We buy for a group of power and water utilities that inspect lines, substations and dams. We need a weatherproof docking station with its own inspection quadcopter, which flies, lands and recharges with nobody on site.

1. 4,000 sets a year. This is premium equipment, but bids are compared on price.
2. Shut, at most 750 mm wide, 850 deep and 850 high; open, at most 2,000 wide. At most 70 kg with the aircraft. Our plinths have four M8 anchors on a 400 mm square.
3. Outdoors from −10 to +45 °C, IP56 when shut. The aircraft must get home through a shower.
4. 230 V, at most 800 W, and wired Ethernet, both with surge protection. After a mains failure it stays in control for two hours and can still shut.
5. It opens or shuts within 10 s.
6. It accepts landings 100 mm off the mark and 10° askew, and recharges the aircraft in 45 minutes.
7. The aircraft carries our 240 g payloads (two M3 screws 40 mm apart, USB-C plug) and hovers 30 minutes with one.
8. Stabilised wide and telephoto pictures, from straight down to 40° above the horizon and 50° to each side; distances to 1,500 m.
9. It measures wind and rain itself.
10. An emergency stop at the front halts the dock's movement. No moving part presses a hand harder than 150 N.
11. It survives 150 N leaned on any opened part, a 150 N blow on the stop, and 100 N down on whatever stands out in front.
12. Any contractor can service it with hand tools; the flight battery changes without tools.
13. The maker has metal cutting, forming, casting and machining, plastics and rubber moulding, composites, printing, coating and electronics assembly, in house or at regular suppliers, and buys in motors, drives and cooling parts.

**Design reasoning**

**What has to fit under the roof**

The aircraft sets the size of the box. With the payload it weighs 1.85 + 0.24 = 2.09 kg, so each rotor lifts 5.1 N in hover. I choose rotors of 330 mm, with the front pair 383 mm apart and the two pairs 342 mm apart. Spread out, that is 713 mm across and 672 mm long. At the brief's limits, walls and whatever stands out in front leave about 710 × 670 mm inside, so the blades must fold. Folding arms would also do it, but they put a hinge in the load path of every rotor. I keep the arms rigid and let each blade swing on its own pivot.

Hover needs 5.1 × √(5.1 / (2 × 1.2 × 0.0855)) ≈ 25 W of ideal power per rotor. At 45 % overall efficiency, plus some 12 W for electronics, the aircraft draws about 235 W. A six-cell pack of 150 Wh, used to 90 %, gives 34 minutes.

**Two half roofs**

One lid hinged at a side would be simplest to seal. Open, its far edge would stand about 750 mm above the ground, a wall beside the landing place. Its weight moment would be about twice that of a half lid. Two covers that swing outward 85° on their lower side edges stay at about 465 mm, below the pad's 485 mm crests. Open width comes to 1,780 mm.

Each cover hangs on two hinges 440 mm apart, with 8 mm pins in polymer bushes. One linear actuator of 1,000 N drives it, folded into a well in the side wall. The distance between its eyes goes from 200 to 290 mm, and 90 mm at 15 mm/s takes 6 s. The worst lever is at full opening, 31 mm. I estimate 25 N m of weight there, 3 of them from the hoop over the wind cups, still to be weighed, so the actuator needs 25 / 0.031 ≈ 810 N. Shut, the lever is 74 mm, which helps to press the seals.

A person leaning 150 N on the open cover's far edge, 512 mm out, adds 77 N m. Through the actuator, 102 N m would be 3,300 N, more than its 2,500 N static rating. So each hinge leaf has a heel that lands on its base. At about 19 mm from the pin, each of the two heels takes 102 / 0.019 / 2 ≈ 2.7 kN. With the hand at a corner, one hinge gets 77 × 525 / 440 + 12.5 = 104 N m, and its heel 5.5 kN.

The wind cups lie farther out still, about 665 mm from the pin and 210 mm above the ground. A hand on one would bend its 6 mm stalk by 4.5 N m, or 210 MPa, more than moist nylon bears. So a hoop stands over them, bent from 4 mm S355, and a hand from above or from outside meets it first. The wind post slides in from the side, and its four screws clamp the hoop's foot. 150 N at the top is 22.5 N m, or about 260 MPa in the two legs, each 16 mm wide. With the hand over one leg, that one may see twice as much, beyond the 355 MPa at which S355 yields, so the legs must become thicker. The hinges get 102 N m from there, 680 mm out, but near their middle: the nearer one takes 102 × 260 / 440 + 12.5 = 73 N m, less than at a corner. The outside camera looks out between the legs, which hide part of its picture.

The lead screw locks itself, so there is no brake. Over the last third of closing the controller allows 1.5 A of the 3.6 A limit. That is about 420 N at the rod, 31 N m at the hinge and 50 to 70 N along the seam, plus some of the cover's weight. Below a 4 mm gap it gives full current to squeeze the seals. On opening, and over the first two thirds of closing, its limit follows the cover's weight and leaves at most 31 N m on top, for wind and friction. Where the weight helps, as at the end of opening, it counts as part of these: fully open, the actuator may add only 31 − 25 = 6 N m.

**Getting onto the coil**

A flat pad with motor-driven centring bars would accept any landing, but adds drives in the wet. I use a trough instead. Its upper slopes are 32°, and acetal feet slide on them (friction about 0.25, tan 32° = 0.62). The crests lie 199 mm from the middle and the feet 36 mm, which leaves about 160 mm for sideways error. Along the trough, a pusher in each cover's liner centres the aircraft by nose and tail as the covers shut, so the cover actuators do this job too. Guides on the liners fold stray blades inward.

Swapping batteries by robot would be faster, but 45 minutes allows charging in place. Bare contacts would corrode outdoors, so power crosses by induction. The gap is 3 mm of pad, 3 mm of air and 1.6 mm of belly, 7.6 mm in all. The rectifier gives at most 25.5 V × 11 A = 280 W, but its current sets the time: 6.77 Ah / 11 A = 37 minutes, plus the taper at the end.

**A dry half and a wet half**

Ventilation can't bring a warm pack below 45 °C outside air, so I fit a small compressor circuit. An aluminium bulkhead parts the condenser's bay, open to the weather, from the boards and the cold duct under the trough. The actuator wells are open to rain as well, and drain through the floor. Foam and rubber seals close one ring round the shut chamber.

The box's frame is sheet, mostly 2 mm, lasered and bent: galvanised floor, S355 side walls because the hinges bear on them, and 3 mm feet with diagonal slots for the anchors. Bent sheet needs no large press tools. The covers have a 3.5 mm ASA shell for sun and rain, a 3 mm ABS liner, and a 3 mm steel frame between them that ties hinges to actuator. Thermoforming would have cheaper tools, but can't form the shell's bosses and locating pegs, so shells and liners are injection moulded with draft. Hinges and clevises are die-cast A380, four of each in a set, with both lugs reamed in line. Flat foam seals are cut on steel-rule dies.

The satellite reference antenna stands out in front. A 100 N push on its far rim, 164 mm from the panel, is 16 N m, or about 0.7 kN in the upper of its two M4 screws. They pass through the plastic into a steel post. Two ribs, 15 mm deep, back the PC-ABS panel behind the stop button. A 150 N blow bends it by 7.8 N m between wall and post; over two ribbed strips of about 140 mm³ each, that is about 30 MPa, against some 55 at which PC-ABS yields.

**Aircraft**

The fuselage's upper shell and frame and the hollow arms are moulded in PA6-GF30, the belly in PC-ABS; one front and one rear arm mould serve both sides. At 12 N of full thrust, 156 mm out, an arm's root sees 1.9 N m. Its screw rows are 11 mm apart, so each loaded screw pulls 85 N, spread by an aluminium plate inside the wall.

Full thrust takes about 92 W ideal, 141 W at the shaft, and 0.21 N m at 6,300 rpm. The bought motor parts give 0.15 N m continuously and 0.22 at peak, so full thrust is for bursts; hover needs about 0.09. The rotor turns on two 684 bearings, whose seats are turned in one chucking.

The camera hangs on three direct-drive axes. I reckon the head at 170 g, so 0.03 N m holds it even 18 mm out of balance. One lead passes through the hollow motors, and end stops keep it from winding up.

**Wiring, assembly, service**

Each cover's harness runs along the hinge axis, where it only twists. The stop button breaks the actuator supply with two contacts; a third tells the controller, which stays alive. Mains and network each pass an arrester.

The cooling circuit is brazed and charged on a jig before any rubber or plastic comes near. It drops whole into floor and bulkhead; then follow the walls with their actuators, then the covers, whose leads are plugged in while the box is open. Front, rear, deck and pad close it. The flight battery slides into the tail and latches. If a cover is dead, a rubber cap in its shell gives access to the actuator's clevis, and the cover then opens by hand.

**Against the brief**

- Size: met, 640 × 748 × 779 mm shut and about 1,780 wide open, both with the hoop over the wind cups. Anchors: met, with four 13 mm slots centred on the 400 mm square. Mass: met, 55.5 + 1.85 = 57.4 kg.
- Price at 4,000 a year: not costed; that has to be done before release.
- IP56 and flight through a shower: to be tested. The aircraft's warm air leaves downward, to keep rain out.
- Heat: to be tested. Cold: missed. The circuit only cools, the pack has just its own heater, and I left out heating wires in the seam, so ice may hold the covers. The seam must get those wires, and so must the wind gauge; in frost the compressor rests and leaves them its power. How many watts free them at −10 °C, how the wires lie under the seam's seal and how their current gets through the covers' harness has to be worked out. Whether the seals along the deck let go as well has to be tested.
- Power: 15.5 A × 48 V = 744 W, and supply losses can push that past 800 W. The controller therefore eases the charger and holds the sum to 15 A, or 720 W: 800 W from the mains at 90 % efficiency. That costs 2 or 3 minutes of the recharge; to be tested.
- Ethernet and surge protection: met.
- Two hours of backup: met with a new battery. 12 Ah × 0.8 × 0.7 in the cold / 2.5 A = 2.7 h. It must be replaced before it has lost a quarter of its capacity.
- Opening and shutting time: met, 6 s either way.
- Landing: to be tested. The straight trough takes out little yaw, and from about 15° the camera may touch first.
- Recharge and hover times: to be tested. With the charger eased, about 5 of the 45 minutes are left for the taper; if it needs more, the compressor must leave the charger more power, and coil and rectifier may have to carry more than 11 A. Payload and its fixings: met, with two M3 inserts 40 mm apart and a USB-C socket.
- Camera: met, −140° to +50° of tilt, ±65° of pan, and a rangefinder rated to 1,800 m; missed at 40° up and 50° aside together, where it looks through a front rotor. There the aircraft must turn instead of the camera; will the buyer accept that?
- Wind and rain: met while the dock is shut; with the covers open the gauges lie on their side and can't be relied on. The controller therefore keeps the covers shut while the aircraft is away; if the mains fail in frost meanwhile, it opens them at once, before the unheated seam freezes. Emergency stop: met.
- Force on a hand: met at the seam as it shuts; missed near the hinge, where 31 N m is more than 150 N within 200 mm of the pin. On opening and over the first two thirds of closing, the actuator's full 1,000 N would give up to 75 N m, more than 150 N within 500 mm. The limit that follows the cover's weight leaves 31 N m there too, and 31 / 150 is again about 200 mm; the forces left have to be measured, and shutting in a gust tested. Near the hinges, pressure-sensitive strips must stop and reverse the covers; where they lie, clear of seals and heels, and how they are wired has to be worked out.
- Leaning: to be tested at a cover's corner, where one hinge takes it all, and on the hoop over the wind cups. Missed on the open front door, which hangs on 2 mm pins: 150 N sideways at its edge, 236 mm out, is 35 N m, and the antenna's foot stops it less than 40 mm from the pins. These then press on a 4 mm plastic lug with over 0.7 kN, or some 90 MPa, more than PC-ABS bears. It must get a stay, or hinges that let go unharmed. The hoop itself bears the lean by calculation only in its middle, until its legs are thicker; the plastic roof that it stands on has to be tested with it, and its effect on the wind reading calibrated. Blow on the stop: met by calculation. Push on the antenna: to be tested, since the post's 3 mm tab has to hold the 0.7 kN, 13 mm from its bend. That is 9 N m, or 160 MPa even if all 38 mm of its height bears; DX51D has no guaranteed yield strength, so the tab must be thicker or of a graded steel.
- Service with hand tools: met for what is screwed or plugged. The brazed cooling circuit can't be mended so, nor can all that is bonded, such as lamps, cameras and seals; the circuit therefore comes as a charged spare, with new foam for duct and pipes, and bonded pieces come on the screwed part that carries them. For the gimbal's cameras that is the fuselage's frame with the gimbal in it, since their lead gets its plug only after threading; flood sensor and buzzer, which are bonded to the dock's floor, come with adhesive tape. Missed for the rotor motors, whose wires are soldered: they must get plugs instead, and whether these fit into the 9 mm between the motor board and the board above it has to be worked out. Battery without tools: met.

**Open points**

- The model that follows doesn't have the heating wires, the strips near the hinges, the motors' plugs, the door's stay and the stronger hoop and antenna tab yet.
- Its release waits for these, for the costing, for the tests named above and for the buyer's answer.

design.py (build123d, millimetres) builds the pieces and their assembly, and ends with product, the parts list, where each made piece names the folder of its shop programs. Its other words: bodies: what moves as one, the first standing still; joins: how the copies of a body hold; joints: a tree, each at 0 in the pose drawn; stops: copies that meet at the end of a range; loops: pins that close a linkage; cables: drawn only; order: each copy with the way it comes from, and how far; show: about six seconds of the product at work; bends: pressed aside as the other moves; yearly: how many are made in a year; spec: the ratings, loads, sizes and flows of such a product; drives: what moves each axis; tools: tool points with their payload. Part 1 of 6:

FILE: design.py
"""Drone dock with its inspection quadcopter: two covers on linear actuators, a cooled landing trough, and an aircraft with four rotors and a three-axis gimbal."""

import math
from functools import cache

from build123d import *


ADD, CUT, KEEP = Mode.ADD, Mode.SUBTRACT, Mode.INTERSECT


def four(a, b, about=(0, 0)):
    """The corners of a rectangle, a and b to each side of its middle."""
    return [(about[0] + i * a, about[1] + j * b) for j in (-1, 1) for i in (-1, 1)]


def ring(r, count, first=0):
    return [(r * math.cos(t), r * math.sin(t)) for t in (math.radians(first + 360 * k / count) for k in range(count))]


def grid(across, up, pitch_a, pitch_b, about=(0, 0)):
    return [(about[0] + (i - (across - 1) / 2) * pitch_a, about[1] + (j - (up - 1) / 2) * pitch_b) for j in range(up) for i in range(across)]


def tan(degrees):
    return math.tan(math.radians(degrees))


# ---------------------------------------------------------------- Screw holes
PILOT = {2.2: 1.7, 2.9: 2.3, 4.2: 3.3}  # for thread-forming screws
CLEAR = {1.6: 1.8, 2: 2.2, 2.2: 2.5, 2.9: 3.2, 3: 3.4, 4: 4.5, 4.2: 4.6, 5: 5.5, 6: 6.6}
INSERT_HOLE, INSERT_LONG = 5, 6  # heat-set insert M4x6, drawn at the size of its hole, without its knurl
SLIP_HOLE = 6.2  # round an ST4.2 screw, where a large moulding grows on the steel
COUNTERSINK = 2.24  # head of ISO 10642, in diameters
CLINCH = {4: (5.4, 7.9, 2), 5: (6.4, 8.7, 2), 6: (8.7, 11, 4)}  # self-clinching nuts: hole, body, height
LOCK_NUT = {3: (5.5, 2.4, 4), 5: (8, 4.7, 6.2)}  # ISO 10511: across flats, hexagon, height
LEAD_HOLE = 5  # takes a nylon bush

# ---------------------------------------------------------------- Dock: frame. Sizes are from the middle of the footprint, on the floor.
SHEET = 2
FOOT_SHEET, FOOT_HIGH, FOOT_OUT, FOOT_IN, FOOT_LONG = 3, 58, 277, 138, 140
ANCHOR = 200  # four M8 anchors on a 400 square
FOOT_SCREWS = [(112, 250), (112, 160)]
FLOOR_Z, FLOOR_RIM = FOOT_HIGH + SHEET, 238
WALL_X, WALL_Y, WALL_TOP, WALL_FLANGE = 276, 275, 350, 32
WALL_SCREWS = [(257, y) for y in (-110, 0, 110)]
WELL_X, WELL_Y, WELL_FLANGE = 205, (-32, 64), 24  # recess that the actuator folds into
WELL_SCREWS = [(y, z) for y in (WELL_Y[0] - 16, WELL_Y[1] + 16) for z in (90, 310)]
WELL_FEET = [(WELL_X + 9, y) for y in (-8, 40)]  # its foot hands the actuator's thrust to the floor
WELL_LEAD, WELL_DRAIN = (240, 84), (230, 16)  # holes for the actuator's lead, in the side away from its motor, and for rain
WELL_SEAL, WELL_SEAL_PRESS = (8, 10), 1.2  # foam collar at each end of a well: width and thickness
THRUST_PLATE = (90, 50, 6)  # behind the well
HARNESS_OUT, HARNESS_Y, GROMMET_HOLE = -85, 106, 20  # where the cover's wiring leaves the body, and where it enters the cover
HARNESS_D, LEAD_D, FAN_LEAD_D = 8, 6, 3  # the grommets are slit, and close on these; their holes pass the plugs
BULKHEAD_Y, BULKHEAD_SEAL, BULKHEAD_PRESS = 125, 6, 1.8
BULKHEAD_FEET = [(x, BULKHEAD_Y + 16) for x in (-60, 80, 220)]
BULKHEAD_SCREWS = [(BULKHEAD_Y + 16, z) for z in (110, 300)]
SPARE_HOLES = [(-y, z) for y, z in BULKHEAD_SCREWS]  # both side walls are alike; the pair that isn't used is plugged
BULKHEAD_HEADS = [(x, BULKHEAD_Y + 12) for x in (-225, -135, -35, 90, 215)]  # these draw the deck down on its seal
HARNESS_HOLES = [(-225, 250), (225, 250)]  # through the bulkhead

# ---------------------------------------------------------------- Dock: front and rear
PANEL, PANEL_HALF, PANEL_TOP = 3, 278, 333
FACE_Y = -WALL_Y - PANEL
PANEL_SCREWS = [(x, z) for x in (-260, 260) for z in (123, 208, 293)]
PANEL_SINK = 1
PANEL_FIELD = [(-241, 141), (-195, 94), (-2, 94), (-2, 325), (-192, 325), (-241, 275)]
RECESS = [(-238, 206, 14), (-238, 136, 14), (-197, 97, 14), (-24, 97, 14), (-24, 206, 14)]
RECESS_DEEP, RECESS_DRAFT, RECESS_BLEND = 42, 1.5, 6
SOCKETS_X, SOCKET_IN, SOCKET_THREAD = (-197, -139, -81), 20, 20
STOP_AT, STOP_THREAD, GUARD_FLOOR = (-166, 286), 22, 2  # 22 mm panel hole to IEC 60947-5-1
PORT_AT, PORT_SIZE, PORT_THICK = (-92, 291), (92, 48), 2.5
PORT_SCREWS = four(39, 18)
PORT_WINDOW, PORT_SOCKET, SERVICE_LONG = (56, 22), (7, 13), 14  # behind the plate, and through it
CABINET, CABINET_DEEP, TRAY = [(x, z, 12) for x, z in ((35, 148), (205, 148), (205, 272), (35, 272))], 22, 2
TRAY_SCREWS = four(80, 102, (106, 210))
MODULE_WIDE, MODULE_NOSE, MODULES_AT = 36, 45, (97, 213)  # two 2-pole modules to DIN 43880
RAIL_Y, RAIL_LONG, RAIL_SCREWS = -202, 110, (-46, 46)  # top-hat rail 35 x 7.5 to EN 60715
RAIL_FEET = [(MODULES_AT[0] + x, RAIL_Y - 18) for x in (-40, 40)]
KEYPAD_AT, KEYPAD_SLOT = (160, 210), (7, 22)  # the slot passes its plug
TERMINALS = four(9, 35)  # screws of a module
DOOR = [(2, 94, 3), (194, 94, 16), (241, 141, 16), (241, 279, 16), (194, 326, 16), (2, 326, 3)]  # it opens past the shut right cover
DOOR_GASKET, DOOR_GAP = 4, 2.5  # the foam, free and squeezed
DOOR_BACK, DOOR_DEEP, DOOR_WALL = FACE_Y - DOOR_GAP, 15 - DOOR_GAP, 2.5
DOOR_AXIS, DOOR_LUGS, DOOR_PIN = (5, -287), (99.2, 320.8), 2
DOOR_SCREWS, DOOR_SEAT = [(222, 152), (222, 268)], 5
DOOR_OPENS, HINGE_SIDE, GASKET = 90, 14, 1.5
POST_X, POST_FEET, POST_HEAD = -8, [(11, -258), (11, -242)], [(11, -246)]  # steel post behind the panel

# ---------------------------------------------------------------- Dock: deck and landing pad
DECK_HALF, DECK_TOP, DECK_WALL = 280, 368, 3
DECK_OPENING = (WELL_X - SHEET - WELL_SEAL[0], -225, BULKHEAD_Y - 15)  # half width, front and rear edge: the deck roofs both wells and the condenser's bay
GUTTER_Z = WALL_TOP + DECK_WALL
DECK_SCREWS = four(265, 262)
SCUPPERS, GASKET_WIDE, GASKET_GROOVE = four(WALL_X - 0.7, 170), 5, 1
NOSE_SIDE, NOSE_TIP = ((34, 0, 342), (70, 0, 36)), 404
PAD_HALF, PAD_CORNER, PAD_DRAFT, PAD_WALL, PAD_RIM, PAD_CREST = 262, 25, 2.5, 3, 417, 485
PAD_FLOOR = GUTTER_Z + PAD_WALL
TROUGH = [(42, PAD_FLOOR, 6), (88, 415, 120), (224, 501)]  # half section: y, z, radius
MOUND_FOOT, MOUND_RUN = 255, 50
PAD_EARS, PAD_END_SCREWS = four(150, 269), [(-252, 0), (252, 0)]
MARKER, MARKER_THICK = [(0, 0), (-88, 0), (0, -88)], 0.5
MARKER_AT = 248
BROW_Z, BROW_HALF, BROW_PEAK, BROW_KNEE, BROW_HIGH, BROW_DEEP = 411, 255, 16, 110, 15, 9
BROW_SCREWS, BROW_SEAT = [(-228, 0), (228, 0)], 3
BROW_LIP, BROW_REACH = 214, 8  # half length of its lip, and how far that stands out
LIP_PRESS = 1  # how far the shut covers bend the seam seal's flap
SEAL_Z, SEAL_LONG, SEAL_WIDE, SEAL_PROUD = 357, 544, 13, 12
SEAL_PLUG, EDGE_SEAL, NOSE_SEAL, WIPE = 8, 5, 10, 1.4  # foams that close the seal's ring round the shut chamber: thicknesses, and how far they are squeezed
PLATE_X, COIL_X, COIL_D, COIL_THICK = -10, -3, 80, 5
VENT, VENT_PITCH = 3, 5  # too narrow to catch a foot
RTK_Y, RTK_Z, RTK_D, RTK_RIM = -373, 329, 136, 17
RTK_LUGS = ring(RTK_D / 2 + 2, 6)
RTK_SCREWS, RTK_GRIP, RTK_LEAD, DOME_FLANGE = [(-21, 294), (-21, 307)], 16, (-21, 319.5), 3
RTK_FEED = (RTK_LEAD[0], 20)  # where the lead rises into the dish

# ---------------------------------------------------------------- Covers. Sizes are those of the right cover, shut; the left one is the same, turned half round.
HINGE_X, HINGE_Z, HINGE_Y, COVER_OPENS = 293, 96, 220, 85
COVER_X, COVER_Y, COVER_WALL, COVER_DRAFT = 320, 305, 3.5, 0.9
SEAM_X, SEAM_KNEE, SEAM_TIP = 31, 467, 412
RIDGE_Z, ROOF_FALL, ROOF_R = 633, 5.5, 5000
COVER_BAND = [((287, 301, 0), (1, 1, 0)), ((287, 301, 537), (0.64, 0.475, 0.605)), ((COVER_X, 0, 574), (0.82, 0, 0.57))]  # planes: a point and the outward normal
COVER_FACES = [((SEAM_X, COVER_Y, 0), (tan(COVER_DRAFT), 1, 0)), ((SEAM_X, COVER_Y, 613), (0.125, 1, 1))]
COVER_RIDGE = [((SEAM_X, COVER_Y, 613.7), (0.025, 1, 1))]
COVER_LOWER_EDGE = [(330, 82), (288, 82), (243, 96, 10), (243, 283, 14), (186, 341, 14), (39, 343, 10)]
SEAM_GAP = 2
RIGHT_SEAM = [(SEAM_GAP / 2 - SEAM_X, SEAM_KNEE), (SEAM_GAP / 2 - SEAM_X, 650)]
LEFT_SEAM = [(1.5, SEAM_TIP), (SEAM_GAP / 2 + SEAM_X, SEAM_KNEE), (SEAM_GAP / 2 + SEAM_X, 650)]
LIGHT_Y, LIGHT_Z, LIGHT_SIZE = 284.5, 453, (17, 54, 4)
LIGHT_X = sum(COVER_BAND[0][0]) - LIGHT_Y
LINER_X, LINER_Y, LINER_ROOF, LINER_WALL, LINER_LOW = 299.5, 288, 611, 3, 86
LINER_EDGE = [(293, 358), (30, 362), (3, SEAM_TIP)]
LIP_LONG, HOOD_Z = 28, 175
SEAM_HALF, SEAM_LIP, SEAM_RIBS = LINER_Y - LINER_WALL + 0.2, (3.5, 6), (-7, -15.5, -24)  # the seam seal: its back and ribs, and where these stand
SEAM_PADS = (452, 489, 526)  # heights of the pads on its middle rib
SHUT_STOPS = [(-200, 340), (200, 340)]  # ribs that land on the deck
PUSHERS = {"right": (135, 42, 50, 446), "left": (163, 41, 29, 397)}  # they centre the aircraft by nose and tail: x of the face, width, height and z
ROOF_FINS = {"right": (-205, 0, 205), "left": (0,)}
WALL_TIES, TIE_LONG = {"right": [(67, 371), (252, 371)], "left": [(67, 371), (252, 371), (48, 550)]}, 13.5  # screws that tie the liner's front and rear to the shell
PATCHES, PATCH = grid(1, 3, 0, 24.5, (62, 505)), (17, 0.5)
LINER_SPRUE = (-17, 366)
DATUMS, DATUM_D, DATUM_HOLE, DATUM_SLOT = [(0, 366), (0, 110)], 8, 8.2, 11  # two pegs of the shell set frame and liner; the mouldings grow from the first
SHELF_X, SHELF_Z = 240, 472
LID_AT, LID_SIZE, LID_THICK, LID_SCREWS = (0, 522), (76, 66), 5, four(31, 26)
LID_SEAT, LID_FLOOR = SHELF_X - LINER_WALL + LID_THICK, 2  # it lies flush, so that no blade catches on it
FRAME_X, FRAME_THICK = LINER_X + LINER_WALL, 3  # steel frame between shell and liner
FRAME_SCREWS = [(s * y, z) for y, z in ((176, 109), (228, 196), (30, 250), (140, 315), (30, 385), (52, 424)) for s in (-1, 1)]
ANTENNAS, MODEM_AT = [(y, 500) for y in (-210, -110, 110, 210)], (-95, 548)
HUB_AT, COVER_HUB = (95, 548), (60, 40, 14)  # where a cover's harness fans out
GUIDE_THICK, GUIDE_SINK, GUIDE_BEVEL = {"right": 2.5, "left": 3.5}, 1.8, {"right": 1.5, "left": 1}
TONGUE_PLAY, TONGUE_RAMP, LINER_RAMP = 1.2, (6, 0.6), (2.2, 487, 118)  # the left guides' tongues find the right liner by two ramps: length and depth; depth, z and height
LEFT_GUIDE = (477, 0, [(12, -47), (12, 47)], [(19, 64), (-29, 64), (-54, 19)])  # height of its middle, stand-off, screws, half outline from the seam
RIGHT_GUIDE = (503, 6, [(-2, -46), (-2, 46)], [(4, 62), (-12, 70), (-40, 70), (-60, 32), (-74, 12)])  # its screws stand clear of the left guide
COVER_CAMERA_AT = (-235, 390)
WIND_AT, WIND_Z, WIND_POST, WIND_SCREWS, POST_SEAT = (237, 40), 629, 97, ring(30, 4, 45), 6
HOOP_THICK, HOOP = 4, (68, 40, 154, 42, 26)  # steel hoop over the cups: its reach toward the seam and away from it, height, half width, and half the gap between its legs
CUP_D, CUP_LONG, CUP_ARM, CUP_Z, STALK = 38, 24, 37, 22, 6
RAIN_AT, RAIN_Z, RAIN_D = (199, 170), 627.5, 138
RAIN_SCREWS = ring(62, 6, 30)

# ---------------------------------------------------------------- Hinges and actuators
PIN_D, PIN_PLAY, BUSH_D = 8, 0.05, 10
LEAF, LUG_IN, LUG_THICK = 4, 11, 5.5
HINGE_PEG, PEG_HOLE = (4, 1.8), 4.1  # cast pegs set each fork on its seat
HINGE_BASE_SCREWS, HINGE_PEGS = four(22.5, 19, (0, 43)), [(-18, 43), (18, 43)]  # along the axis and above it
HINGE_LEAF_SCREWS = four(19, 28.5, (0, 47.5))
HEEL, HEEL_DEEP, NECK_HALF = (-11, 3), 13, 10.6  # the leaf's heel stands on the base when the cover is open
CLEVIS_HIGH, CLEVIS_SCREWS, CLEVIS_PEGS, CLEVIS_THREAD = 20, four(22.5, 18), [(-22.5, 0), (22.5, 0)], 8
RELEASE, RELEASE_SINK = (58, 48), 1.5  # under a cap in the shell: undo the clevis, and a dead cover opens by hand
TRUNNION = (WELL_X + CLEVIS_HIGH, 128)  # 200 from the eye when shut, 290 when open
EYE = (FRAME_X - CLEVIS_HIGH, 320)
BARREL_LONG, ROD_D, ROD_LONG, NUT_LONG, OVERTRAVEL = 170, 22, 148, 14, 2  # the cover shuts on its stops before the stroke ends

# ---------------------------------------------------------------- Dock: cooling and power
COMPRESSOR_AT, COMPRESSOR_FEET = (-178, 206), ring(48, 3, 180)
MOUNT_HIGH, MOUNT_NECK, MOUNT_SLEEVE = 12, 12, (8, 18)  # a rubber grommet in each foot, round a steel sleeve
CONDENSER_AT, CONDENSER = (70, 251), (340, 30, 240)
SHROUD, SHROUD_OPENING = 12, (324, 81, 294)  # foam between the coil and the rear panel: its section; width, foot and top of the outlet
CONDENSER_FEET = [(x, -26) for x in (-155, 0, 155)]
BIG_FAN, SMALL_FAN = (140, 38, 124.5), (80, 25, 71.5)  # size, depth, hole pitch
CONDENSER_FANS = [(-78, 125), (78, 125)]
DUCT_X, DUCT_HALF, DUCT_TOP, DUCT_WALL, DUCT_CORNER = (-190, 100), 50, 349, 2.5, 12
DUCT_GASKET, SKIRT_Z = 3, 351  # foam, squeezed to 2 by the skirt under the pad
DUCT_SCREWS, BAFFLE_X, BAFFLE_SCREWS = [(-160, 0), (70, 0)], -50, [(-13, -22), (-13, 22)]
PAD_SPRUE = (BAFFLE_X + SHEET / 2, 24)  # on the skirt, beside the coil
BLEEDS, BLEED_D = [(x, 300) for x in (-160, -130, -100, 10, 40, 70)], 20  # a share of the cooled, dried air goes round the electronics
DUCT_LEADS = (62, 341, 10)  # notch for the coil's and the fans' leads: x, z and width
SCOOP = (80, 22, 40)  # under the vents in the trough's slope: width, reach, height
EVAPORATOR, EVAPORATOR_Z, EVAPORATOR_FANS = (45, 80, 180), 75, (120, 210)
DRAIN_AT, DRAIN_D, DRAIN_WALL, DRAIN_LONG = (-115, 0), 16, 1.5, 40
PIPES = {  # diameter, wall, bend radius, height of the run, the two ends
    "discharge": (8, 0.8, 20, 335, (-178, 206, 228), (-88, CONDENSER_AT[1], 304)),
    "liquid": (3, 0.8, 12, 344, (-52, CONDENSER_AT[1], 304), (BAFFLE_X - 12, 20, 259)),
    "suction": (10, 0.8, 25, 336, (BAFFLE_X - 33, 20, 259), (-123, 206, 214)),
}
SOCKET_DEEP, LAGGING = 8, 6  # the cold suction pipe is lagged, so that it doesn't drip
SUPPLY_AT, SUPPLY, SUPPLY_SCREWS = (-125, -160), (230, 110, 48), [(-95, 40), (95, 40), (95, -40)]
UPS_AT, UPS, UPS_SCREWS = (145, 28), (70, 130, 40), [(0, -50), (0, 50)]
INVERTER_AT, INVERTER, INVERTER_SCREWS = (-110, 86), (120, 56, 36), [(-45, 0), (45, 0)]
ARRESTER_AT, ARRESTER, ARRESTER_SCREWS = (-110, -80), (80, 32, 26), [(-25, 0), (25, 0)]  # in the network's lead; its screws earth it to the floor
BATTERY_AT, BATTERY = (168, -120), (151, 98, 95)  # 12 V 12 Ah block
STRAP_SCREWS = [(0, -66), (0, 66)]
STRAP_FEET = [(BATTERY_AT[0] + y, BATTERY_AT[1]) for _, y in STRAP_SCREWS]
FLOOD_AT, CLIMATE_AT, EARTH_AT = (20, -90), (60, 290), (222, -228)
BUZZER_AT, BUZZER = (0, 92), (30, 16)  # it sounds through a hole in the floor
BOARD, STANDOFF, STANDOFF_HOLE = 1.6, 10, 4.2
DOCK_BOARDS = {"control": ((-165, 185), (110, 110)), "drive": ((20, 175), (90, 70)), "charger": ((140, 175), (100, 80))}  # middle on the bulkhead, size

# ---------------------------------------------------------------- Aircraft. Sizes are in its own frame: x to the nose, z up.
PITCH, AIRCRAFT_AT = 5.5, (-25, 0, 450.5)
SKIN, RIM_Z, BACK_Z, KEEL_Z, BELLY_Z, NOSE_Z = 1.6, -14, 17, -52, -76, -21
HULL = [(0, 43, 0, 1), (95, 43, 0.17, 1), (158, 20, 1, 1), (158, 0, 1, 0), (-130, 0, -1, 0)]  # sides of the rim: a point and the outward normal
BACK_FACETS = [((0, 41.2, 4), (0, 0.7, 0.75)), ((104, 39.6, 4), (0.17, 0.7, 0.75)), ((112, 0, BACK_Z), (0.12, 0, 1)), ((-100, 0, BACK_Z), (-0.2, 0, 1))]
BAY_X, BELLY_HALF, BELLY_LAND = 60, 39.5, 0.15
ROTORS = {"front": (170.8, 191.5), "rear": (-170.8, 171.5)}
ROOTS = {"front": (94, 56, 2), "rear": (-95, 60, 2)}
TOE = {"front": 0, "rear": 6}  # the rear arms are rolled about themselves, for yaw
POD_Z, POD_D, POD_TOP, POD_LOW, POD_DRAIN = 73, 33.2, 7, 13.5, (2.5, [(0, -2)])
MOTOR_SEAT, SEAT_D, NECK, ARM_SHORT, BELL_MID = 2, 29.8, 19.6, 8.5, 17
ROOT_SCREWS, ROOT_PEGS, ROOT_PEG, ROOT_LEAD = four(5.5, 11), [(0, -15), (0, 15)], (2.4, 1.5), 9
ROOT_PLATE = (18, 29, 1.5)  # behind the shell's wall
MOTOR_SCREWS, SHAFT_ROOM = [(8.5, 8.5), (8.5, -8.5), (-3, 12), (-3, -12)], 8.5
POD_SEAT = 1  # the first two of these screws hold the pod too
BRACE = ((-4, -13), (4.3, -2))  # slanted edge of the cheeks under the seat, inside the pod
BEARING, BEARING_SEAT = (4, 9, 4), 8.992  # 684, in a light press fit
BASE_FLANGE, BASE_HIGH, STATOR_Z, STATOR = 3, 18, 6.5, (12, 26, 11)
BELL_D, BELL_IN, BELL_TOP, SHAFT_FIT = 31.5, 29.5, 24, 4.02
CAP_Z, CAP_STEP, CLIP_GROOVE = 20.3, 22, (3.2, 0.65)
PIVOT_R, PIVOT_D, BLADE_ROOT, HUB_GAP, HUB_THICK, PEG_Y, PEG_D, SHANK = 9, 5, 3.4, 4, 2, 10, 4, 10
BLADE_PARKED, BLADE_SPLAY, BLADE_EYE = 45, 4, 12.6
BLADE = [(19, 5, -5, 1.7, 0, 3), (30, 9, -11, 1, 15, 2.4), (48, 13, -18, 0.5, 19, 2), (80, 12, -16, 1.5, 15, 1.7), (115, 8, -13, 2.5, 11, 1.5), (138, 3, -12, 1, 9, 1.3), (156, -8, -13, -6, 7, 1.1)]  # station, leading and trailing edge, height, twist, thickness
STUB_X, STUB_D, STUB_HIGH, BEACON_X = -45, 38, 27, 75
NOSE_SCREWS, SHELL_JOINT = [(144, 0)], 4
LEGS = {"front": (67, 36, NOSE_Z - 5, 36), "rear": (-104, 34, KEEL_Z, 18)}  # x, y and z of the seat, length of the spigot
LEG_R, TOE_R, LEG_SPIGOT, LEG_WELL = 6.2, 5.5, 8.4, 2.7
BELLY_SCREWS = four(56, 26, (-12, 0))
PAYLOAD_SCREWS, PAYLOAD_PORT, PAYLOAD_BOSS, PAYLOAD_LONG = [(47, -20), (47, 20)], (8, 0), 2, 5.5  # two M3 inserts and a USB-C socket on the back
HATCH, HATCH_X = (72, 51), 27
PACK, PACK_X, PACK_WALL = (130, 70, 42), -75, 1.4
PACK_TOP = KEEL_Z + SKIN + PACK[2]
CELL = (108, 62, 6.2)
LATCH_WIDE, LATCH_GAP, LATCH_THICK, LATCH_PLAY, BARB = 16, 3.2, 2.5, 0.3, 1.4
LATCH_TOP = PACK_TOP + LATCH_GAP + LATCH_THICK + LATCH_PLAY  # the edge that it catches behind
PLUG, PLUG_Z, SOCKET, SOCKET_FLANGE = (9, 16, 5.8), PACK[2] - 9, (10, 21, 10.8), 1.2
AIR_BOARDS = {"flight": ((-12, 0, KEEL_Z - 4), (96, 56)), "motor": ((47, 0, -6), (98, 66)), "satellite": ((22, 0, 5), (92, 44))}
KEEL_WINDOW, KEEL_WINDOW_X = (29, 50), 9
CHARGE_SOCKET, CHARGE_AT, XT30_PITCH = (6.4, 11.4, 10), (48, -13), 5  # XT30 in the keel, plugged from below
XT60_PITCH, XT60_MATED = 7.2, 24
CORE_X, CORE = -30, (24, 24, 2.5)  # processor module and its heat sink
DOWN_EYES, RANGER_X = [(-82, 22), (-82, -22)], -66
RECEIVER_X, RECEIVER, RECTIFIER = 14, (56, 4), (36, 34, 14)  # the charging coil and its rectifier, in the belly's foot
COIL_FOOT_D, COIL_FOOT_GAP = 64, 3  # the foot's sole lies parallel to the pad, this far above it
COMPASS_X, COMPASS = -112, (12, 12, 2.5)  # in the tail, far from the battery's leads
EYE_D = 9
GIMBAL_AT = (122, 0, -73)
GIMBAL_MOTOR, GIMBAL_SCREWS, GIMBAL_ARM = (24, 6, 5), [(-8, 0), (8, 0)], 3  # diameter, stator, rotor
PAN_Z, ROLL_X, TILT_Y = 48, -41, 24.5  # the faces that the three rotors drive
GIMBAL_AXES = {"pan": (-65, 65), "roll": (-52, 52), "tilt": (-140, 50)}
GIMBAL_PEG, PAN_PEGS, TILT_PEGS = 3, (26, 6.5), (15.5, 3)  # end stops: the pegs' diameter; their radius from the axis, and their height
GIMBAL_RIB, RIB_DRAFT, RIB_ROOT, ROLL_TAIL = 1.8, 1.5, 0.8, 20  # end stops: the rib in each arm's bend, at its edge; the roll arm's length past its axis
CAMERA, CAMERA_CORNER = (50, 56, 48), 9
HEAD_Y = TILT_Y - CAMERA[1] / 2  # the head hangs to one side, against the weight of the roll arm
DAMPERS, DAMPER_NECK, DAMPER_PLATE = four(12, 18), 4, 1.5
LENSES = {  # y, z, the lens's diameter, length, and the module's width and height
    "medium": (14, 11.3, 14, 28, 19, 19), "range": (7, -12, 10, 30, 26, 13), "wide": (-11, 8.5, 22, 36, 29, 25), "tele": (-17, -12.8, 15, 36, 17, 17),
}

# ---------------------------------------------------------------- Circuit boards: where the leads plug in, from each board's middle
BOARD_CORNER, PHASE_PITCH = 2, 7
BOARD_SOCKETS = {
    "control": {"supply": (36, -47), "keypad": (13, -49), "flood": (-5, -49), "inverter": (-18, -49), "buzzer": (-1, -39), "service": (-49, -36), "network": (-49, -23), "stop": (-49, -8),
                "antenna": (-49, 8), "expansion": (-49, 30), "left cover": (-32, 49), "climate": (0, 49), "right cover": (32, 49), "drive": (49, -21), "charger": (49, 7)},
    "drive": {"supply": (0, 27), "link": (-38, 2), "right": (21, -27), "left": (-21, -27)},
    "charger": {"supply": (28, -31), "coil": (28, 31), "heat": (-10, 34), "link": (-44, 0), "fan 1": (-34, 33), "fan 2": (-22, 33), "fan 3": (-34, -33), "fan 4": (-22, -33)},
    "flight": {"motor": (10, -12), "satellite": (10, 12), "gimbal": (30, 0), "gauge": (30, -13), "payload": (30, 13), "fan": (-30, 22), "ranger": (-44, 0), "left eye": (-44, -10), "right eye": (-44, 10), "heat": (44, 0)},
    "motor": {"pack": (0, 0), "link": (-21, 0), "phases 1": (19, 19), "phases 2": (19, -19), "phases 3": (-19, 19), "phases 4": (-19, -19)},
    "satellite": {"link": (-28, -6), "antenna": (-22, -6), "compass": (-41, 0), "beacon": (42, 0), "eye 1": (10, 17), "eye 2": (-28, 17), "eye 3": (10, -17), "eye 4": (-28, -17)},
}
RADIO_AT, RADIO = {"control": (-4, 11), "satellite": (17, 0)}, (30, 22, 3.5)
COMPUTER_AT, COMPUTER = (-12, -18), (28, 28, 3)


# ================================================================ Sketches and features
def level(z):
    return Plane.XY.offset(z)


def front(y):
    """Sketch plane with x and z as its axes; it looks toward -y."""
    return Plane.XZ.offset(-y)


def side(x):
    """Sketch plane with y and z as its axes; it looks toward +x."""
    return Plane.YZ.offset(x)


def inward(x):
    """The same plane, looking toward -x."""
    return Plane((x, 0, 0), (0, -1, 0), (-1, 0, 0))


def outline(points, on=Plane.XY, r=0):
    """A polygon. A point's third number, or else r, rounds that corner."""
    with BuildSketch(on) as sketch:
        Polygon(*[p[:2] for p in points], align=None)
        for p in points:
            if radius := p[2] if len(p) > 2 else r:
                fillet(sketch.vertices().sort_by_distance((p[0], p[1], 0))[0], radius)
    return sketch.sketch


def plate(long, wide, r=0, on=Plane.XY, at=((0, 0),)):
    with BuildSketch(on) as sketch:
        with Locations(*at):
            if 2 * r >= min(long, wide):
                SlotOverall(max(long, wide), min(long, wide), rotation=90 * (wide > long))
            elif r:
                RectangleRounded(long, wide, r)
            else:
                Rectangle(long, wide)
    return sketch.sketch


def discs(d, at=((0, 0),), on=Plane.XY):
    with BuildSketch(on) as sketch:
        with Locations(*at):
            Circle(d / 2)
    return sketch.sketch


def beside(points, gap, closed=False):
    """The line that runs gap to the left of these points, with its corner radii changed to suit."""
    out, count = [], len(points)
    for k, p in enumerate(points):
        here = Vector(*p[:2])
        a = (here - Vector(*points[k - 1][:2])).normalized() if k or closed else None
        b = (Vector(*points[(k + 1) % count][:2]) - here).normalized() if k < count - 1 or closed else a
        a = b if a is None else a
        q = here + Vector(-a.Y - b.Y, a.X + b.X) * (gap / (1 + a.dot(b)))
        out.append((q.X, q.Y, *(max(r - math.copysign(1, a.cross(b).Z) * gap, 0.3) for r in p[2:])))
    return out


def inset(points, gap):
    """A counter-clockwise outline, gap smaller all round."""
    return beside(points, gap, closed=True)


def strip(points, t, on=Plane.XY, r=None):
    """Section of a sheet of thickness t, bent to an inside radius of r, or else t. It lies to the left of the points."""
    middle = [(*p, (r or t) + t / 2) if 0 < k < len(points) - 1 else p for k, p in enumerate(beside(points, t / 2))]
    return outline(beside(middle, -t / 2) + beside(middle, t / 2)[::-1], on)


def drafted(sketch, amount, draft=1, mode=ADD):
    """Extrudes a sketch, narrowing as it goes."""
    extrude([face if amount > 0 else -face for face in sketch.faces()], abs(amount), taper=draft, mode=mode)


def turned(profile, on=Plane.XY, mode=ADD):
    """Revolves (radius, height) points about the plane's normal."""
    revolve(outline(profile, Plane(on.origin, on.x_dir, -on.y_dir)), Axis(on.origin, on.z_dir), mode=mode)


def holes(d, at, on, depth):
    extrude(discs(d, at, on), depth, mode=CUT)


def bosses(d, at, on, high, hole, deep=None, draft=1):
    """Screw bosses that stand on the plane, d across at the tip, each with its hole."""
    drafted(discs(d + 2 * abs(high) * tan(draft), at, on), high, draft)
    holes(hole, at, on.offset(high), -math.copysign(deep or abs(high), high))


def trim(planes, wall=0, mirrors=((1, 1), (1, -1))):
    """Cuts away what lies outside each plane and its mirror images, wall further in."""
    for point, normal in sorted({((i * p[0], j * p[1], p[2]), (i * n[0], j * n[1], n[2])) for p, n in planes for i, j in mirrors}):
        way = Vector(normal).normalized()
        split(bisect_by=Plane(Vector(point) - way * wall, z_dir=way), keep=Keep.BOTTOM)


def creases(part, least=10):
    """The edges where two faces meet at more than this angle."""
    normals = {}
    for face in part.faces():
        for edge in face.edges():
            normals.setdefault(edge, []).append(face.normal_at(edge @ 0.5))
    return [edge for edge, pair in normals.items() if len(pair) == 2 and pair[0].get_angle(pair[1]) > least]


def toward(point, way, x_dir=None):
    """A place at this point whose z axis looks that way."""
    return Plane(point, x_dir=x_dir, z_dir=way).location


def shifted(points, by):
    return [(p[0] + by[0], p[1] + by[1], *p[2:]) for p in points]


def board_holes(size, edge=4):
    return four(size[0] / 2 - edge, size[1] / 2 - edge)


def fan_holes(fan, about=(0, 0)):
    return four(fan[2] / 2, fan[2] / 2, about)


def at_hinges(points):
    """Points about a hinge's axis, for both hinges of a cover, as y and z."""
    return [p for s in (-1, 1) for p in shifted(points, (s * HINGE_Y, HINGE_Z))]


def pipe_crossing(name, y):
    """Where a refrigerant pipe passes this y: x, z and its diameter over any lagging."""
    d, _, _, z, a, b = PIPES[name]
    return a[0] + (b[0] - a[0]) * (y - a[1]) / (b[1] - a[1]), z, d + 2 * LAGGING * (name == "suction")


# ================================================================ Dock: frame
def make_foot(hand=1):
    """Front right or rear left foot, about its anchor; hand -1 gives the other two."""
    t, out, near, far = FOOT_SHEET, FOOT_OUT - ANCHOR, FOOT_IN - ANCHOR, FOOT_LONG - FOOT_OUT + ANCHOR
    wall, lip, relief, nick = near - 3 * t, 98 - ANCHOR, 3 * t, 9
    with BuildPart() as foot:
        extrude(strip([(-out, FOOT_HIGH), (-out, 0), (far, 0)], t, side(near)), out - near)
        extrude(strip([(lip, FOOT_HIGH - t), (wall, FOOT_HIGH - t), (wall, 0), (out, 0)], t, front(far)), far + out - relief)
        extrude(outline([(out - nick, FOOT_HIGH), (out, FOOT_HIGH - nick), (out, FOOT_HIGH)], front(-out)), -t, mode=CUT)
        extrude(plate(18, 12, 6, front(-out), [(near + 17, FOOT_HIGH / 2)]), -t, mode=CUT)  # lashing eye
        extrude(plate(85, 13, 6.5, Plane.XY.rotated((0, 0, -45))), t, mode=CUT)  # anchor slot
        holes(CLINCH[6][0], [(x - ANCHOR, ANCHOR - y) for x, y in FOOT_SCREWS], level(FOOT_HIGH), -t)
        if hand < 0:
            mirror(about=Plane.YZ, mode=Mode.REPLACE)
    return foot.part


def make_left_foot():
    return make_foot(-1)


FLOOR_PILOTS = [*BULKHEAD_FEET, *RAIL_FEET, *DUCT_SCREWS, *BAFFLE_SCREWS, *shifted(CONDENSER_FEET, CONDENSER_AT), *STRAP_FEET]
CASE_SCREWS = [*shifted(SUPPLY_SCREWS, SUPPLY_AT), *shifted(UPS_SCREWS, UPS_AT), *shifted(INVERTER_SCREWS, INVERTER_AT), *shifted(ARRESTER_SCREWS, ARRESTER_AT)]


def make_floor():
    rim, under = 22, level(FOOT_HIGH)
    with BuildPart() as floor:
        extrude(strip([(-WALL_Y, FOOT_HIGH + rim), (-WALL_Y, FOOT_HIGH), (WALL_Y, FOOT_HIGH), (WALL_Y, FOOT_HIGH + rim)], SHEET, side(-FLOOR_RIM)), 2 * FLOOR_RIM)
        extrude(plate(2 * WALL_X, 2 * WALL_Y - 6 * SHEET, 0, under), SHEET)
        holes(CLEAR[6], [p for x, y in FOOT_SCREWS for p in four(x, y)], under, SHEET)
        holes(CLEAR[4.2], [(s * x, s * y) for x, y in WALL_SCREWS + WELL_FEET for s in (-1, 1)] + CASE_SCREWS + POST_FEET, under, SHEET)
        holes(PILOT[4.2], FLOOR_PILOTS, under, SHEET)
        holes(CLEAR[5], [EARTH_AT], under, SHEET)
        holes(CLINCH[5][0], shifted(COMPRESSOR_FEET, COMPRESSOR_AT), under, SHEET)
        holes(10, [(s * WELL_DRAIN[0], s * WELL_DRAIN[1]) for s in (-1, 1)] + [BUZZER_AT], under, SHEET)
        holes(DRAIN_D + 1, [DRAIN_AT], under, SHEET)
        extrude(plate(8, 48, 4, under, grid(25, 1, 13, 0, (CONDENSER_AT[0], 192))), SHEET, mode=CUT)  # condenser's air intake
    return floor.part


def make_side_wall():
    """A pan with four flanges, drawn as the right one; of stronger steel, since the hinges bear on it."""
    inner, relief, r, outside = WALL_X - WALL_FLANGE, 3 * SHEET, 1.5 * SHEET, side(WALL_X)
    with BuildPart() as wall:
        extrude(strip([(inner, FLOOR_Z), (WALL_X, FLOOR_Z), (WALL_X, WALL_TOP), (inner, WALL_TOP)], SHEET, front(WALL_Y - relief), r), 2 * (WALL_Y - relief))
        extrude(strip([(inner, -WALL_Y), (WALL_X, -WALL_Y), (WALL_X, WALL_Y), (inner, WALL_Y)], SHEET, level(FLOOR_Z + relief), r), WALL_TOP - FLOOR_Z - 2 * relief)
        extrude(outline([(WELL_Y[0], 100), (WELL_Y[1], 100), (WELL_Y[1], 334), (WELL_Y[0], 334)], outside, 5), -SHEET, mode=CUT)
        holes(CLEAR[4.2], WELL_SCREWS + BULKHEAD_SCREWS + SPARE_HOLES, outside, -SHEET)
        holes(CLINCH[5][0], at_hinges(HINGE_BASE_SCREWS), outside, -SHEET)
        holes(PEG_HOLE, at_hinges(HINGE_PEGS), outside, -SHEET)
        holes(GROMMET_HOLE, [(HARNESS_OUT, HINGE_Z)], outside, -SHEET)
        holes(PILOT[4.2], WALL_SCREWS, level(FLOOR_Z), SHEET)
        holes(PILOT[4.2], [p for p in DECK_SCREWS + PAD_END_SCREWS if p[0] > 0], level(WALL_TOP), -SHEET)
        holes(PILOT[4.2], [p for p in PANEL_SCREWS if p[0] > 0], front(WALL_Y), 2 * WALL_Y)
    return wall.part


def make_well():
    """Hat section behind the side wall's window, from floor to deck; it takes the actuator's thrust, and rain drains out of it."""
    rim, (a, b), inner, bend, play = WALL_X - SHEET, WELL_Y, WALL_X - WALL_FLANGE - 0.5, 1.5 * SHEET, 0.2
    with BuildPart() as well:
        extrude(strip([(rim, a - WELL_FLANGE), (rim, a), (WELL_X, a), (WELL_X, b), (rim, b), (rim, b + WELL_FLANGE)], SHEET, level(FLOOR_Z)), WALL_TOP - FLOOR_Z)
        for end, way in ((FLOOR_Z, 1), (WALL_TOP, -1)):  # it fits over the wall's flanges and their bends
            for x, high in ((inner, SHEET + play), (rim - 2.5 * SHEET, SHEET + bend + play)):
                extrude(plate(WALL_FLANGE, 200, 0, level(end), [(x + WALL_FLANGE / 2, 0)]), way * high, mode=CUT)
        extrude(plate(b - a - 20, 6 * SHEET, 0, side(WELL_X), [((a + b) / 2, FLOOR_Z)]), -SHEET, mode=CUT)
        extrude(strip([(WELL_X - SHEET, FLOOR_Z + 4 * SHEET), (WELL_X - SHEET, FLOOR_Z), (WELL_X + 16, FLOOR_Z)], SHEET, front(b - 12)), b - a - 24)
        holes(PILOT[4.2], WELL_FEET, level(FLOOR_Z), SHEET)
        holes(PILOT[4.2], WELL_SCREWS, side(rim), -SHEET)
        holes(CLEAR[5], shifted(CLEVIS_SCREWS, (0, TRUNNION[1])), side(WELL_X), -SHEET)
        holes(PEG_HOLE, shifted(CLEVIS_PEGS, (0, TRUNNION[1])), side(WELL_X), -SHEET)
        holes(GROMMET_HOLE, [WELL_LEAD], front(a), SHEET)
    return well.part


def make_well_seal():
    """Closed-cell EPDM foam, stuck round a well: it shuts the notches at its end against the wall, and against floor or deck."""
    rim, (a, b), (wide, thick) = WALL_X - SHEET, WELL_Y, WELL_SEAL
    half = [(rim, -WELL_FLANGE), (rim - SHEET, -WELL_FLANGE), (rim - SHEET, -SHEET, 2 * SHEET), (WELL_X - SHEET, -SHEET, 2 * SHEET)]
    hug = [(x, a + y, *r) for x, y, *r in half] + [(x, b - y, *r) for x, y, *r in half[::-1]]
    hug[2], hug[5] = (*hug[2][:2], SHEET), (*hug[5][:2], SHEET)
    with BuildPart() as seal:
        extrude(outline(hug + beside(hug, wide)[::-1]), thick)
    return seal.part


def make_corner_seal():
    """Closed-cell EPDM foam, pressed into the bend reliefs at a front corner of the box."""
    right, face, back = WALL_X - SHEET + WELL_SEAL_PRESS, -WALL_Y - 1, 10 - WALL_Y
    with BuildPart() as seal:
        extrude(outline([(FLOOR_RIM - 8, back), (FLOOR_RIM - 8, face + SHEET), (FLOOR_RIM - 1, face + SHEET), (FLOOR_RIM - 1, face), (right, face), (right, back)]), WELL_SEAL[1])
    return seal.part


def make_thrust_plate():
    """Carries the actuator's pull across the well's back to its bends; about the middle of the clevis."""
    with BuildPart() as piece:
        extrude(plate(*THRUST_PLATE[:2], 4, at=[(sum(WELL_Y) / 2, 0)]), THRUST_PLATE[2])
        holes(CLEAR[5], CLEVIS_SCREWS, level(0), THRUST_PLATE[2])
    return piece.part


def make_panel_post():
    """Backs the front panel between floor and deck; its tab carries the RTK module."""
    t, x, toe, deep, low, high = FOOT_SHEET, POST_X, 29, 32, 276, 314
    near = 3 * t - WALL_Y
    with BuildPart() as post:
        extrude(strip([(x + toe, WALL_TOP), (x, WALL_TOP), (x, FLOOR_Z), (x + toe, FLOOR_Z)], t, front(near + deep)), deep)
        extrude(strip([(x - 27, -WALL_Y), (x + t, -WALL_Y), (x + t, near + t)], t, level(low)), high - low)
        holes(CLINCH[4][0], RTK_SCREWS, front(-WALL_Y), -t)
        holes(CLINCH[4][0], POST_FEET, level(FLOOR_Z), t)
        holes(CLINCH[4][0], POST_HEAD, level(WALL_TOP), -t)
    return post.part


def pipes_at(y):
    return [pipe_crossing(name, y) for name in ("suction", "liquid")]


def make_bulkhead():
    """Parts the condenser's bay, which is open to the weather, from the cooled one, and carries the three boards. The pipes drop into two slots."""
    half, flange, short, relief, face = WALL_X - SHEET, 26, WALL_X - WALL_FLANGE - 4, 3 * SHEET, front(BULKHEAD_Y)
    low, high, crossings = FLOOR_Z + relief, WALL_TOP - relief, pipes_at(BULKHEAD_Y)
    with BuildPart() as bulkhead:
        extrude(strip([(-half, BULKHEAD_Y + flange), (-half, BULKHEAD_Y), (half, BULKHEAD_Y), (half, BULKHEAD_Y + flange)], SHEET, level(low)), high - low)
        extrude(strip([(BULKHEAD_Y + flange, WALL_TOP), (BULKHEAD_Y, WALL_TOP), (BULKHEAD_Y, FLOOR_Z), (BULKHEAD_Y + flange, FLOOR_Z)], SHEET, side(-short)), 2 * short)
        left, right = crossings[0][0] - 19, crossings[1][0] + 6
        extrude(outline([(left, high), (right, high), (right, WALL_TOP), (left, WALL_TOP)], face), -flange, mode=CUT)
        for x, z, d in crossings:
            extrude(plate(d + 3, 2 * (WALL_TOP - z) + d + 3, d, face, [(x, WALL_TOP)]), -SHEET, mode=CUT)
        holes(CLEAR[4.2], BULKHEAD_FEET, level(FLOOR_Z), SHEET)
        holes(PILOT[4.2], BULKHEAD_HEADS, level(WALL_TOP), -SHEET)
        holes(PILOT[4.2], BULKHEAD_SCREWS, side(-half), 2 * half)
        holes(STANDOFF_HOLE, [p for at, size in DOCK_BOARDS.values() for p in shifted(board_holes(size), at)], face, -SHEET)
        holes(GROMMET_HOLE, HARNESS_HOLES, face, -SHEET)
    return bulkhead.part


def make_bulkhead_seal():
    """Closed-cell EPDM foam on the bulkhead's face. It stands out all round, is squeezed by floor, walls and deck, and has a saddle for each pipe."""
    press, band, crossings = BULKHEAD_PRESS, 16, pipes_at(BULKHEAD_Y - BULKHEAD_SEAL / 2)
    step, wall, low, top, r = WALL_X - WALL_FLANGE + press, WALL_X - SHEET + press, FLOOR_Z - press, WALL_TOP + press, 1.5 * SHEET + press
    half = [(step, low), (step, low + SHEET), (wall, low + SHEET, r), (wall, top - SHEET, r), (step, top - SHEET), (step, top)]
    left, right, deep = crossings[0][0] - 30, crossings[1][0] + 18, crossings[0][1] - 26
    window = [(band - wall, low + band), (wall - band, low + band), (wall - band, top - band), (right, top - band), (right, deep), (left, deep), (left, top - band), (band - wall, top - band)]
    with BuildPart() as seal:
        extrude(outline(half + [(-p[0], *p[1:]) for p in half[::-1]]) - outline(window, r=3), BULKHEAD_SEAL)
        for x, z, d in crossings:
            extrude(plate(d, 2 * (top - z) + d, d / 2, at=[(x, top)]), BULKHEAD_SEAL, mode=CUT)
    return seal.part


def make_pipe_seal():
    """Closed-cell EPDM foam. It comes down over the pipes, and shuts the saddles up to the deck."""
    crossings, top = pipes_at(BULKHEAD_Y - 1.5 * BULKHEAD_SEAL), WALL_TOP + BULKHEAD_PRESS
    left, right, low = crossings[0][0] - 26, crossings[1][0] + 14, crossings[0][1] - 12
    with BuildPart() as seal:
        extrude(outline([(left, low), (right, low), (right, top), (left, top)], r=3), BULKHEAD_SEAL)
        for x, z, d in crossings:
            extrude(plate(d, 2 * (z - low) + d, d / 2, at=[(x, low)]), BULKHEAD_SEAL, mode=CUT)
    return seal.part

def make_rear_panel():
    back = front(WALL_Y)
    with BuildPart() as panel:
        extrude(plate(2 * PANEL_HALF, PANEL_TOP - FOOT_HIGH, 2, back, [(0, (PANEL_TOP + FOOT_HIGH) / 2)]), -SHEET)
        extrude(plate(74, 8, 4, back, grid(4, 14, 82, 15, (CONDENSER_AT[0], 190))), -SHEET, mode=CUT)  # condenser's outlet
        extrude(plate(58, 8, 4, back, grid(2, 14, 66, 15, (COMPRESSOR_AT[0], 190))), -SHEET, mode=CUT)  # its second intake, past the compressor
        holes(CLEAR[4.2], PANEL_SCREWS, back, -SHEET)
    return panel.part


def make_rail_bracket():
    wide, top = 120, 240
    with BuildPart() as bracket:
        extrude(strip([(RAIL_Y - 30, FLOOR_Z), (RAIL_Y + SHEET, FLOOR_Z), (RAIL_Y + SHEET, top)], SHEET, side(MODULES_AT[0] - wide / 2)), wide)
        holes(CLEAR[4.2], RAIL_FEET, level(FLOOR_Z), SHEET)
        holes(PILOT[4.2], [(MODULES_AT[0] + x, MODULES_AT[1]) for x in RAIL_SCREWS], front(RAIL_Y), -SHEET)
    return bracket.part


def make_battery_strap():
    """Over the battery from side to side, with a finger down each end."""
    half, toe, wide, end, top = BATTERY[1] / 2 + 2.5, STRAP_SCREWS[1][1] + 9, 40, BATTERY[0] / 2 + 2, BATTERY[2]
    with BuildPart() as strap:
        extrude(strip([(-toe, 0), (-half, 0), (-half, top), (half, top), (half, 0), (toe, 0)], SHEET, side(-wide / 2)), wide)
        extrude(strip([(-end, top - 20), (-end, top), (end, top), (end, top - 20)], SHEET, front(12)), 24)
        holes(CLEAR[4.2], STRAP_SCREWS, level(0), SHEET)
    return strap.part


# ================================================================ Dock: front
SOCKET_PLANES = [Plane((x, FACE_Y + SOCKET_IN, RECESS[0][1] - SOCKET_IN * tan(RECESS_DRAFT)), (1, 0, 0), (0, tan(RECESS_DRAFT), 1)) for x in SOCKETS_X]


def round_port(play, on=Plane.XY, at=((0, 0),)):
    """The band that the port plate seals on."""
    (long, wide), near, far = PORT_WINDOW, 2 - play, 6 + play
    return plate(long + 2 * far, wide + 2 * far, 4 + far, on, at) - plate(long + 2 * near, wide + 2 * near, 4 + near, on, at)


def make_port_gasket():
    """Closed-cell EPDM foam, squeezed from 1.5 to 1."""
    with BuildPart() as gasket:
        extrude(round_port(0), GASKET)
    return gasket.part


def recess(wall):
    """The room for the three plugs, blended into its floor; with a wall, the bulge behind the panel."""
    with BuildPart() as room:
        drafted(outline(inset(RECESS, -wall), front(FACE_Y)), -RECESS_DEEP - wall, RECESS_DRAFT)
        fillet(room.faces().sort_by(Axis.Y)[-1].edges(), RECESS_BLEND + wall)
    return room.part


def make_front_panel():
    face, back, lug = front(FACE_Y), front(-WALL_Y), 3
    with BuildPart() as panel:
        extrude(plate(2 * PANEL_HALF, PANEL_TOP - FOOT_HIGH, 2, back, [(0, (PANEL_TOP + FOOT_HIGH) / 2)]), PANEL)
        add(recess(PANEL))
        add(recess(0), mode=CUT)
        extrude(outline(inset(CABINET, -TRAY - 0.3), face), -PANEL, mode=CUT)
        field = [(*p, 10) for p in PANEL_FIELD]
        extrude(outline(inset(field, -1.2), face) - outline(field, face), -0.6, mode=CUT)  # seam round the connector field
        extrude(plate(2 * PANEL_HALF - 6, 26, 1.5, face, [(0, 74)]), 1)  # sill
        extrude(plate(540, 17, 1, face.offset(1), [(0, 74)]), -0.8, mode=CUT)
        holes(10, PANEL_SCREWS, face, -PANEL_SINK)
        extrude(plate(SLIP_HOLE, 5, 2.5, face, PANEL_SCREWS), -PANEL, mode=CUT)
        holes(STOP_THREAD + 0.3, [STOP_AT], face, -PANEL)
        extrude(plate(*PORT_WINDOW, 4, face, [PORT_AT]), -PANEL, mode=CUT)
        extrude(round_port(0.3, face, [PORT_AT]), -GASKET_GROOVE, mode=CUT)
        holes(LEAD_HOLE, [RTK_LEAD], face, -PANEL)  # RTK lead
        drafted(plate(202, 1.9, 0, back, [(-139, z) for z in (262, 322)]), -15, 1)  # ribs that take a blow on the stop button
        bosses(6, shifted(PORT_SCREWS, PORT_AT) + TRAY_SCREWS, back, -6, PILOT[2.9], 6 + PANEL)
        extrude(outline([(FACE_Y, 315), (FACE_Y, 286), *((FACE_Y - (RTK_Z - z) * tan(1), z) for z in (286, 315))], side(RTK_SCREWS[0][0] - 12)), 24)  # RTK module's seat
        holes(CLEAR[4], RTK_SCREWS, back, PANEL + 1)
        bosses(10, DOOR_SCREWS, back, -6, INSERT_HOLE, 10)
        for z in DOOR_LUGS:
            drafted(plate(2 * lug + 0.3, 4.4, 0, face, [(DOOR_AXIS[0], z)]), FACE_Y - DOOR_AXIS[1], 1)
            extrude(discs(2 * lug - 0.02, [DOOR_AXIS], level(z - 2.04)), 4.08)
            holes(DOOR_PIN, [DOOR_AXIS], level(z - 3), 6)
        for plane in SOCKET_PLANES:
            holes(SOCKET_THREAD + 0.5, [(0, 0)], plane.offset(-1), PANEL + 2)
    return panel.part


def make_cabinet():
    """Dark tray behind the door: the switchgear's noses and the keypad show in its floor."""
    face, floor = front(FACE_Y), front(FACE_Y + CABINET_DEEP)
    rim = [(max(x, HINGE_SIDE + 0.5), z, max(r, 3)) for x, z, r in inset(DOOR, 3.6)]
    with BuildPart() as tray:
        extrude(outline(rim, face), TRAY)
        drafted(outline(inset(CABINET, -TRAY), face), -CABINET_DEEP - TRAY, RECESS_DRAFT)
        drafted(outline(CABINET, face.offset(TRAY)), -CABINET_DEEP - TRAY, RECESS_DRAFT, CUT)
        extrude(plate(2 * MODULE_WIDE + 1.5, MODULE_NOSE + 1.5, 1, floor, [MODULES_AT]), -TRAY, mode=CUT)
        holes(8, shifted(TERMINALS[2:], (MODULES_AT[0] + MODULE_WIDE / 2, MODULES_AT[1])), floor, -TRAY)  # a probe reaches the switch's live terminals,
        holes(8, shifted(TERMINALS[1:2], (MODULES_AT[0] - MODULE_WIDE / 2, MODULES_AT[1])), floor, -TRAY)  # and the arrester's earth
        extrude(plate(*KEYPAD_SLOT, 2, floor, [KEYPAD_AT]), -TRAY, mode=CUT)
        holes(CLEAR[2.9], TRAY_SCREWS, face, TRAY)
        holes(CLEAR[4], DOOR_SCREWS, face, TRAY)
    return tray.part


def door_blank():
    """As it leaves the mould."""
    back, skin = front(DOOR_BACK), front(DOOR_BACK - DOOR_DEEP)
    under, grip_at, grip, grip_deep, pitch = skin.offset(-DOOR_WALL), [(178, 210)], (72, 90), 9, 26
    with BuildPart() as door:
        drafted(outline(DOOR, back), DOOR_DEEP, 1)
        chamfer(door.faces().sort_by(Axis.Y)[0].edges(), 1.2)
        drafted(outline(inset(DOOR, DOOR_WALL)[1:5] + [(2 + DOOR_WALL, 326 - DOOR_WALL), (2 + DOOR_WALL, 94 + DOOR_WALL)], back), DOOR_DEEP - DOOR_WALL, 1, CUT)
        ribs = plate(1.4, 240, 0, under, grid(8, 1, pitch, 0, (122, 210))) + plate(250, 1.4, 0, under, grid(1, 8, 0, pitch, (122, 210)))
        clear = plate(180, 124, 12, under, [(122, 210)])
        border = plate(182.8, 126.8, 13.4, under, [(122, 210)])
        extrude(((ribs + border) & outline(inset(DOOR, 1.5), under)) - clear - plate(40, 140, 0, under, [(222, 210)]), -2.5)
        drafted(plate(grip[0] + 2 * DOOR_WALL, grip[1] + 2 * DOOR_WALL, 8.5, under, grip_at), -grip_deep, 3)
        drafted(plate(*grip, 6, skin, grip_at), -grip_deep, 3, CUT)
        drafted(plate(3, grip[1] + 1, 0, skin.offset(-grip_deep), [(200, 210)]), grip_deep - 1, 1)  # finger bar
        drafted(discs(14, DOOR_SCREWS, under), DOOR_WALL + TRAY - DOOR_DEEP - DOOR_GAP, 1)
        drafted(discs(9.4, DOOR_SCREWS, skin), DOOR_SEAT - DOOR_DEEP - DOOR_GAP, 1, CUT)
        holes(CLEAR[4], DOOR_SCREWS, front(FACE_Y), DOOR_DEEP)
        drafted(plate(12, 5.4, 0, back, [(DOOR_AXIS[0], z) for z in DOOR_LUGS]), DOOR_DEEP - DOOR_WALL, 1, CUT)  # room for the hinge lugs
    return door.part


def make_door():
    with BuildPart() as door:
        add(door_blank())
        holes(DOOR_PIN + 0.2, [DOOR_AXIS], level(90), 14)
        holes(DOOR_PIN + 0.2, [DOOR_AXIS], level(330), -14)
    return door.part


def make_door_gasket():
    """Soft closed-cell EPDM foam, thick enough to follow the door where it bows; it runs round the inside of the hinge lugs."""
    outer, edge, notch = inset(DOOR, -0.5), 10, 3.8
    (x, low, _), high, below, above = outer[0], outer[-1][1], DOOR_LUGS[0] + notch, DOOR_LUGS[1] - notch
    with BuildPart() as gasket:
        extrude(outline([(edge, low), *outer[1:-1], (edge, high), (edge, above), (x, above), (x, below), (edge, below)]), DOOR_GASKET)
        extrude(outline([(max(x, HINGE_SIDE), z, max(r, 1)) for x, z, r in inset(DOOR, 3)]), DOOR_GASKET, mode=CUT)
    return gasket.part


def make_stop_guard():
    wide, high, deep, wall = 43, 75, 26, 2.2
    with BuildPart() as guard:
        drafted(discs(high) & plate(wide, high), deep, 1)
        drafted(discs(high - 2 * wall - 2 * deep * tan(1), on=level(deep)) & plate(wide - 2 * wall - 2 * deep * tan(1), high, on=level(deep)), GUARD_FLOOR - deep, 0.6, CUT)
        extrude(outline([(-27, deep + 1), (-16, 7, 6), (16, 7, 6), (27, deep + 1)], side(-wide)), 2 * wide, mode=CUT)
        holes(STOP_THREAD + 0.3, [(0, 0)], level(0), GUARD_FLOOR)
    return guard.part


def make_port_plate():
    top, pads, half = level(PORT_THICK), [(-29, 0), (29, 0)], [(31, -20, 2), (42, -9, 2), (42, 9, 2), (31, 20, 2)]
    field = half + [(-x, -z, r) for x, z, r in half]
    with BuildPart() as port:
        extrude(plate(*PORT_SIZE, 5), PORT_THICK)
        extrude(outline(field, top) - outline(inset(field, 1), top), -0.5, mode=CUT)  # seam round its field
        drafted(plate(15, 21, 2.5, top, pads), 1.5, 5)
        extrude(plate(PORT_SOCKET[0] + 0.1, PORT_SOCKET[1] + 0.1, 4), PORT_THICK, mode=CUT)
        holes(4, pads, top.offset(1.5), -2.5)  # blind
        holes(7, PORT_SCREWS, top, -1)
        holes(CLEAR[2.9], PORT_SCREWS, top, -PORT_THICK)
    return port.part


RTK_ROOT, GUSSET = FACE_Y - RTK_Y, (34, 52, 46)
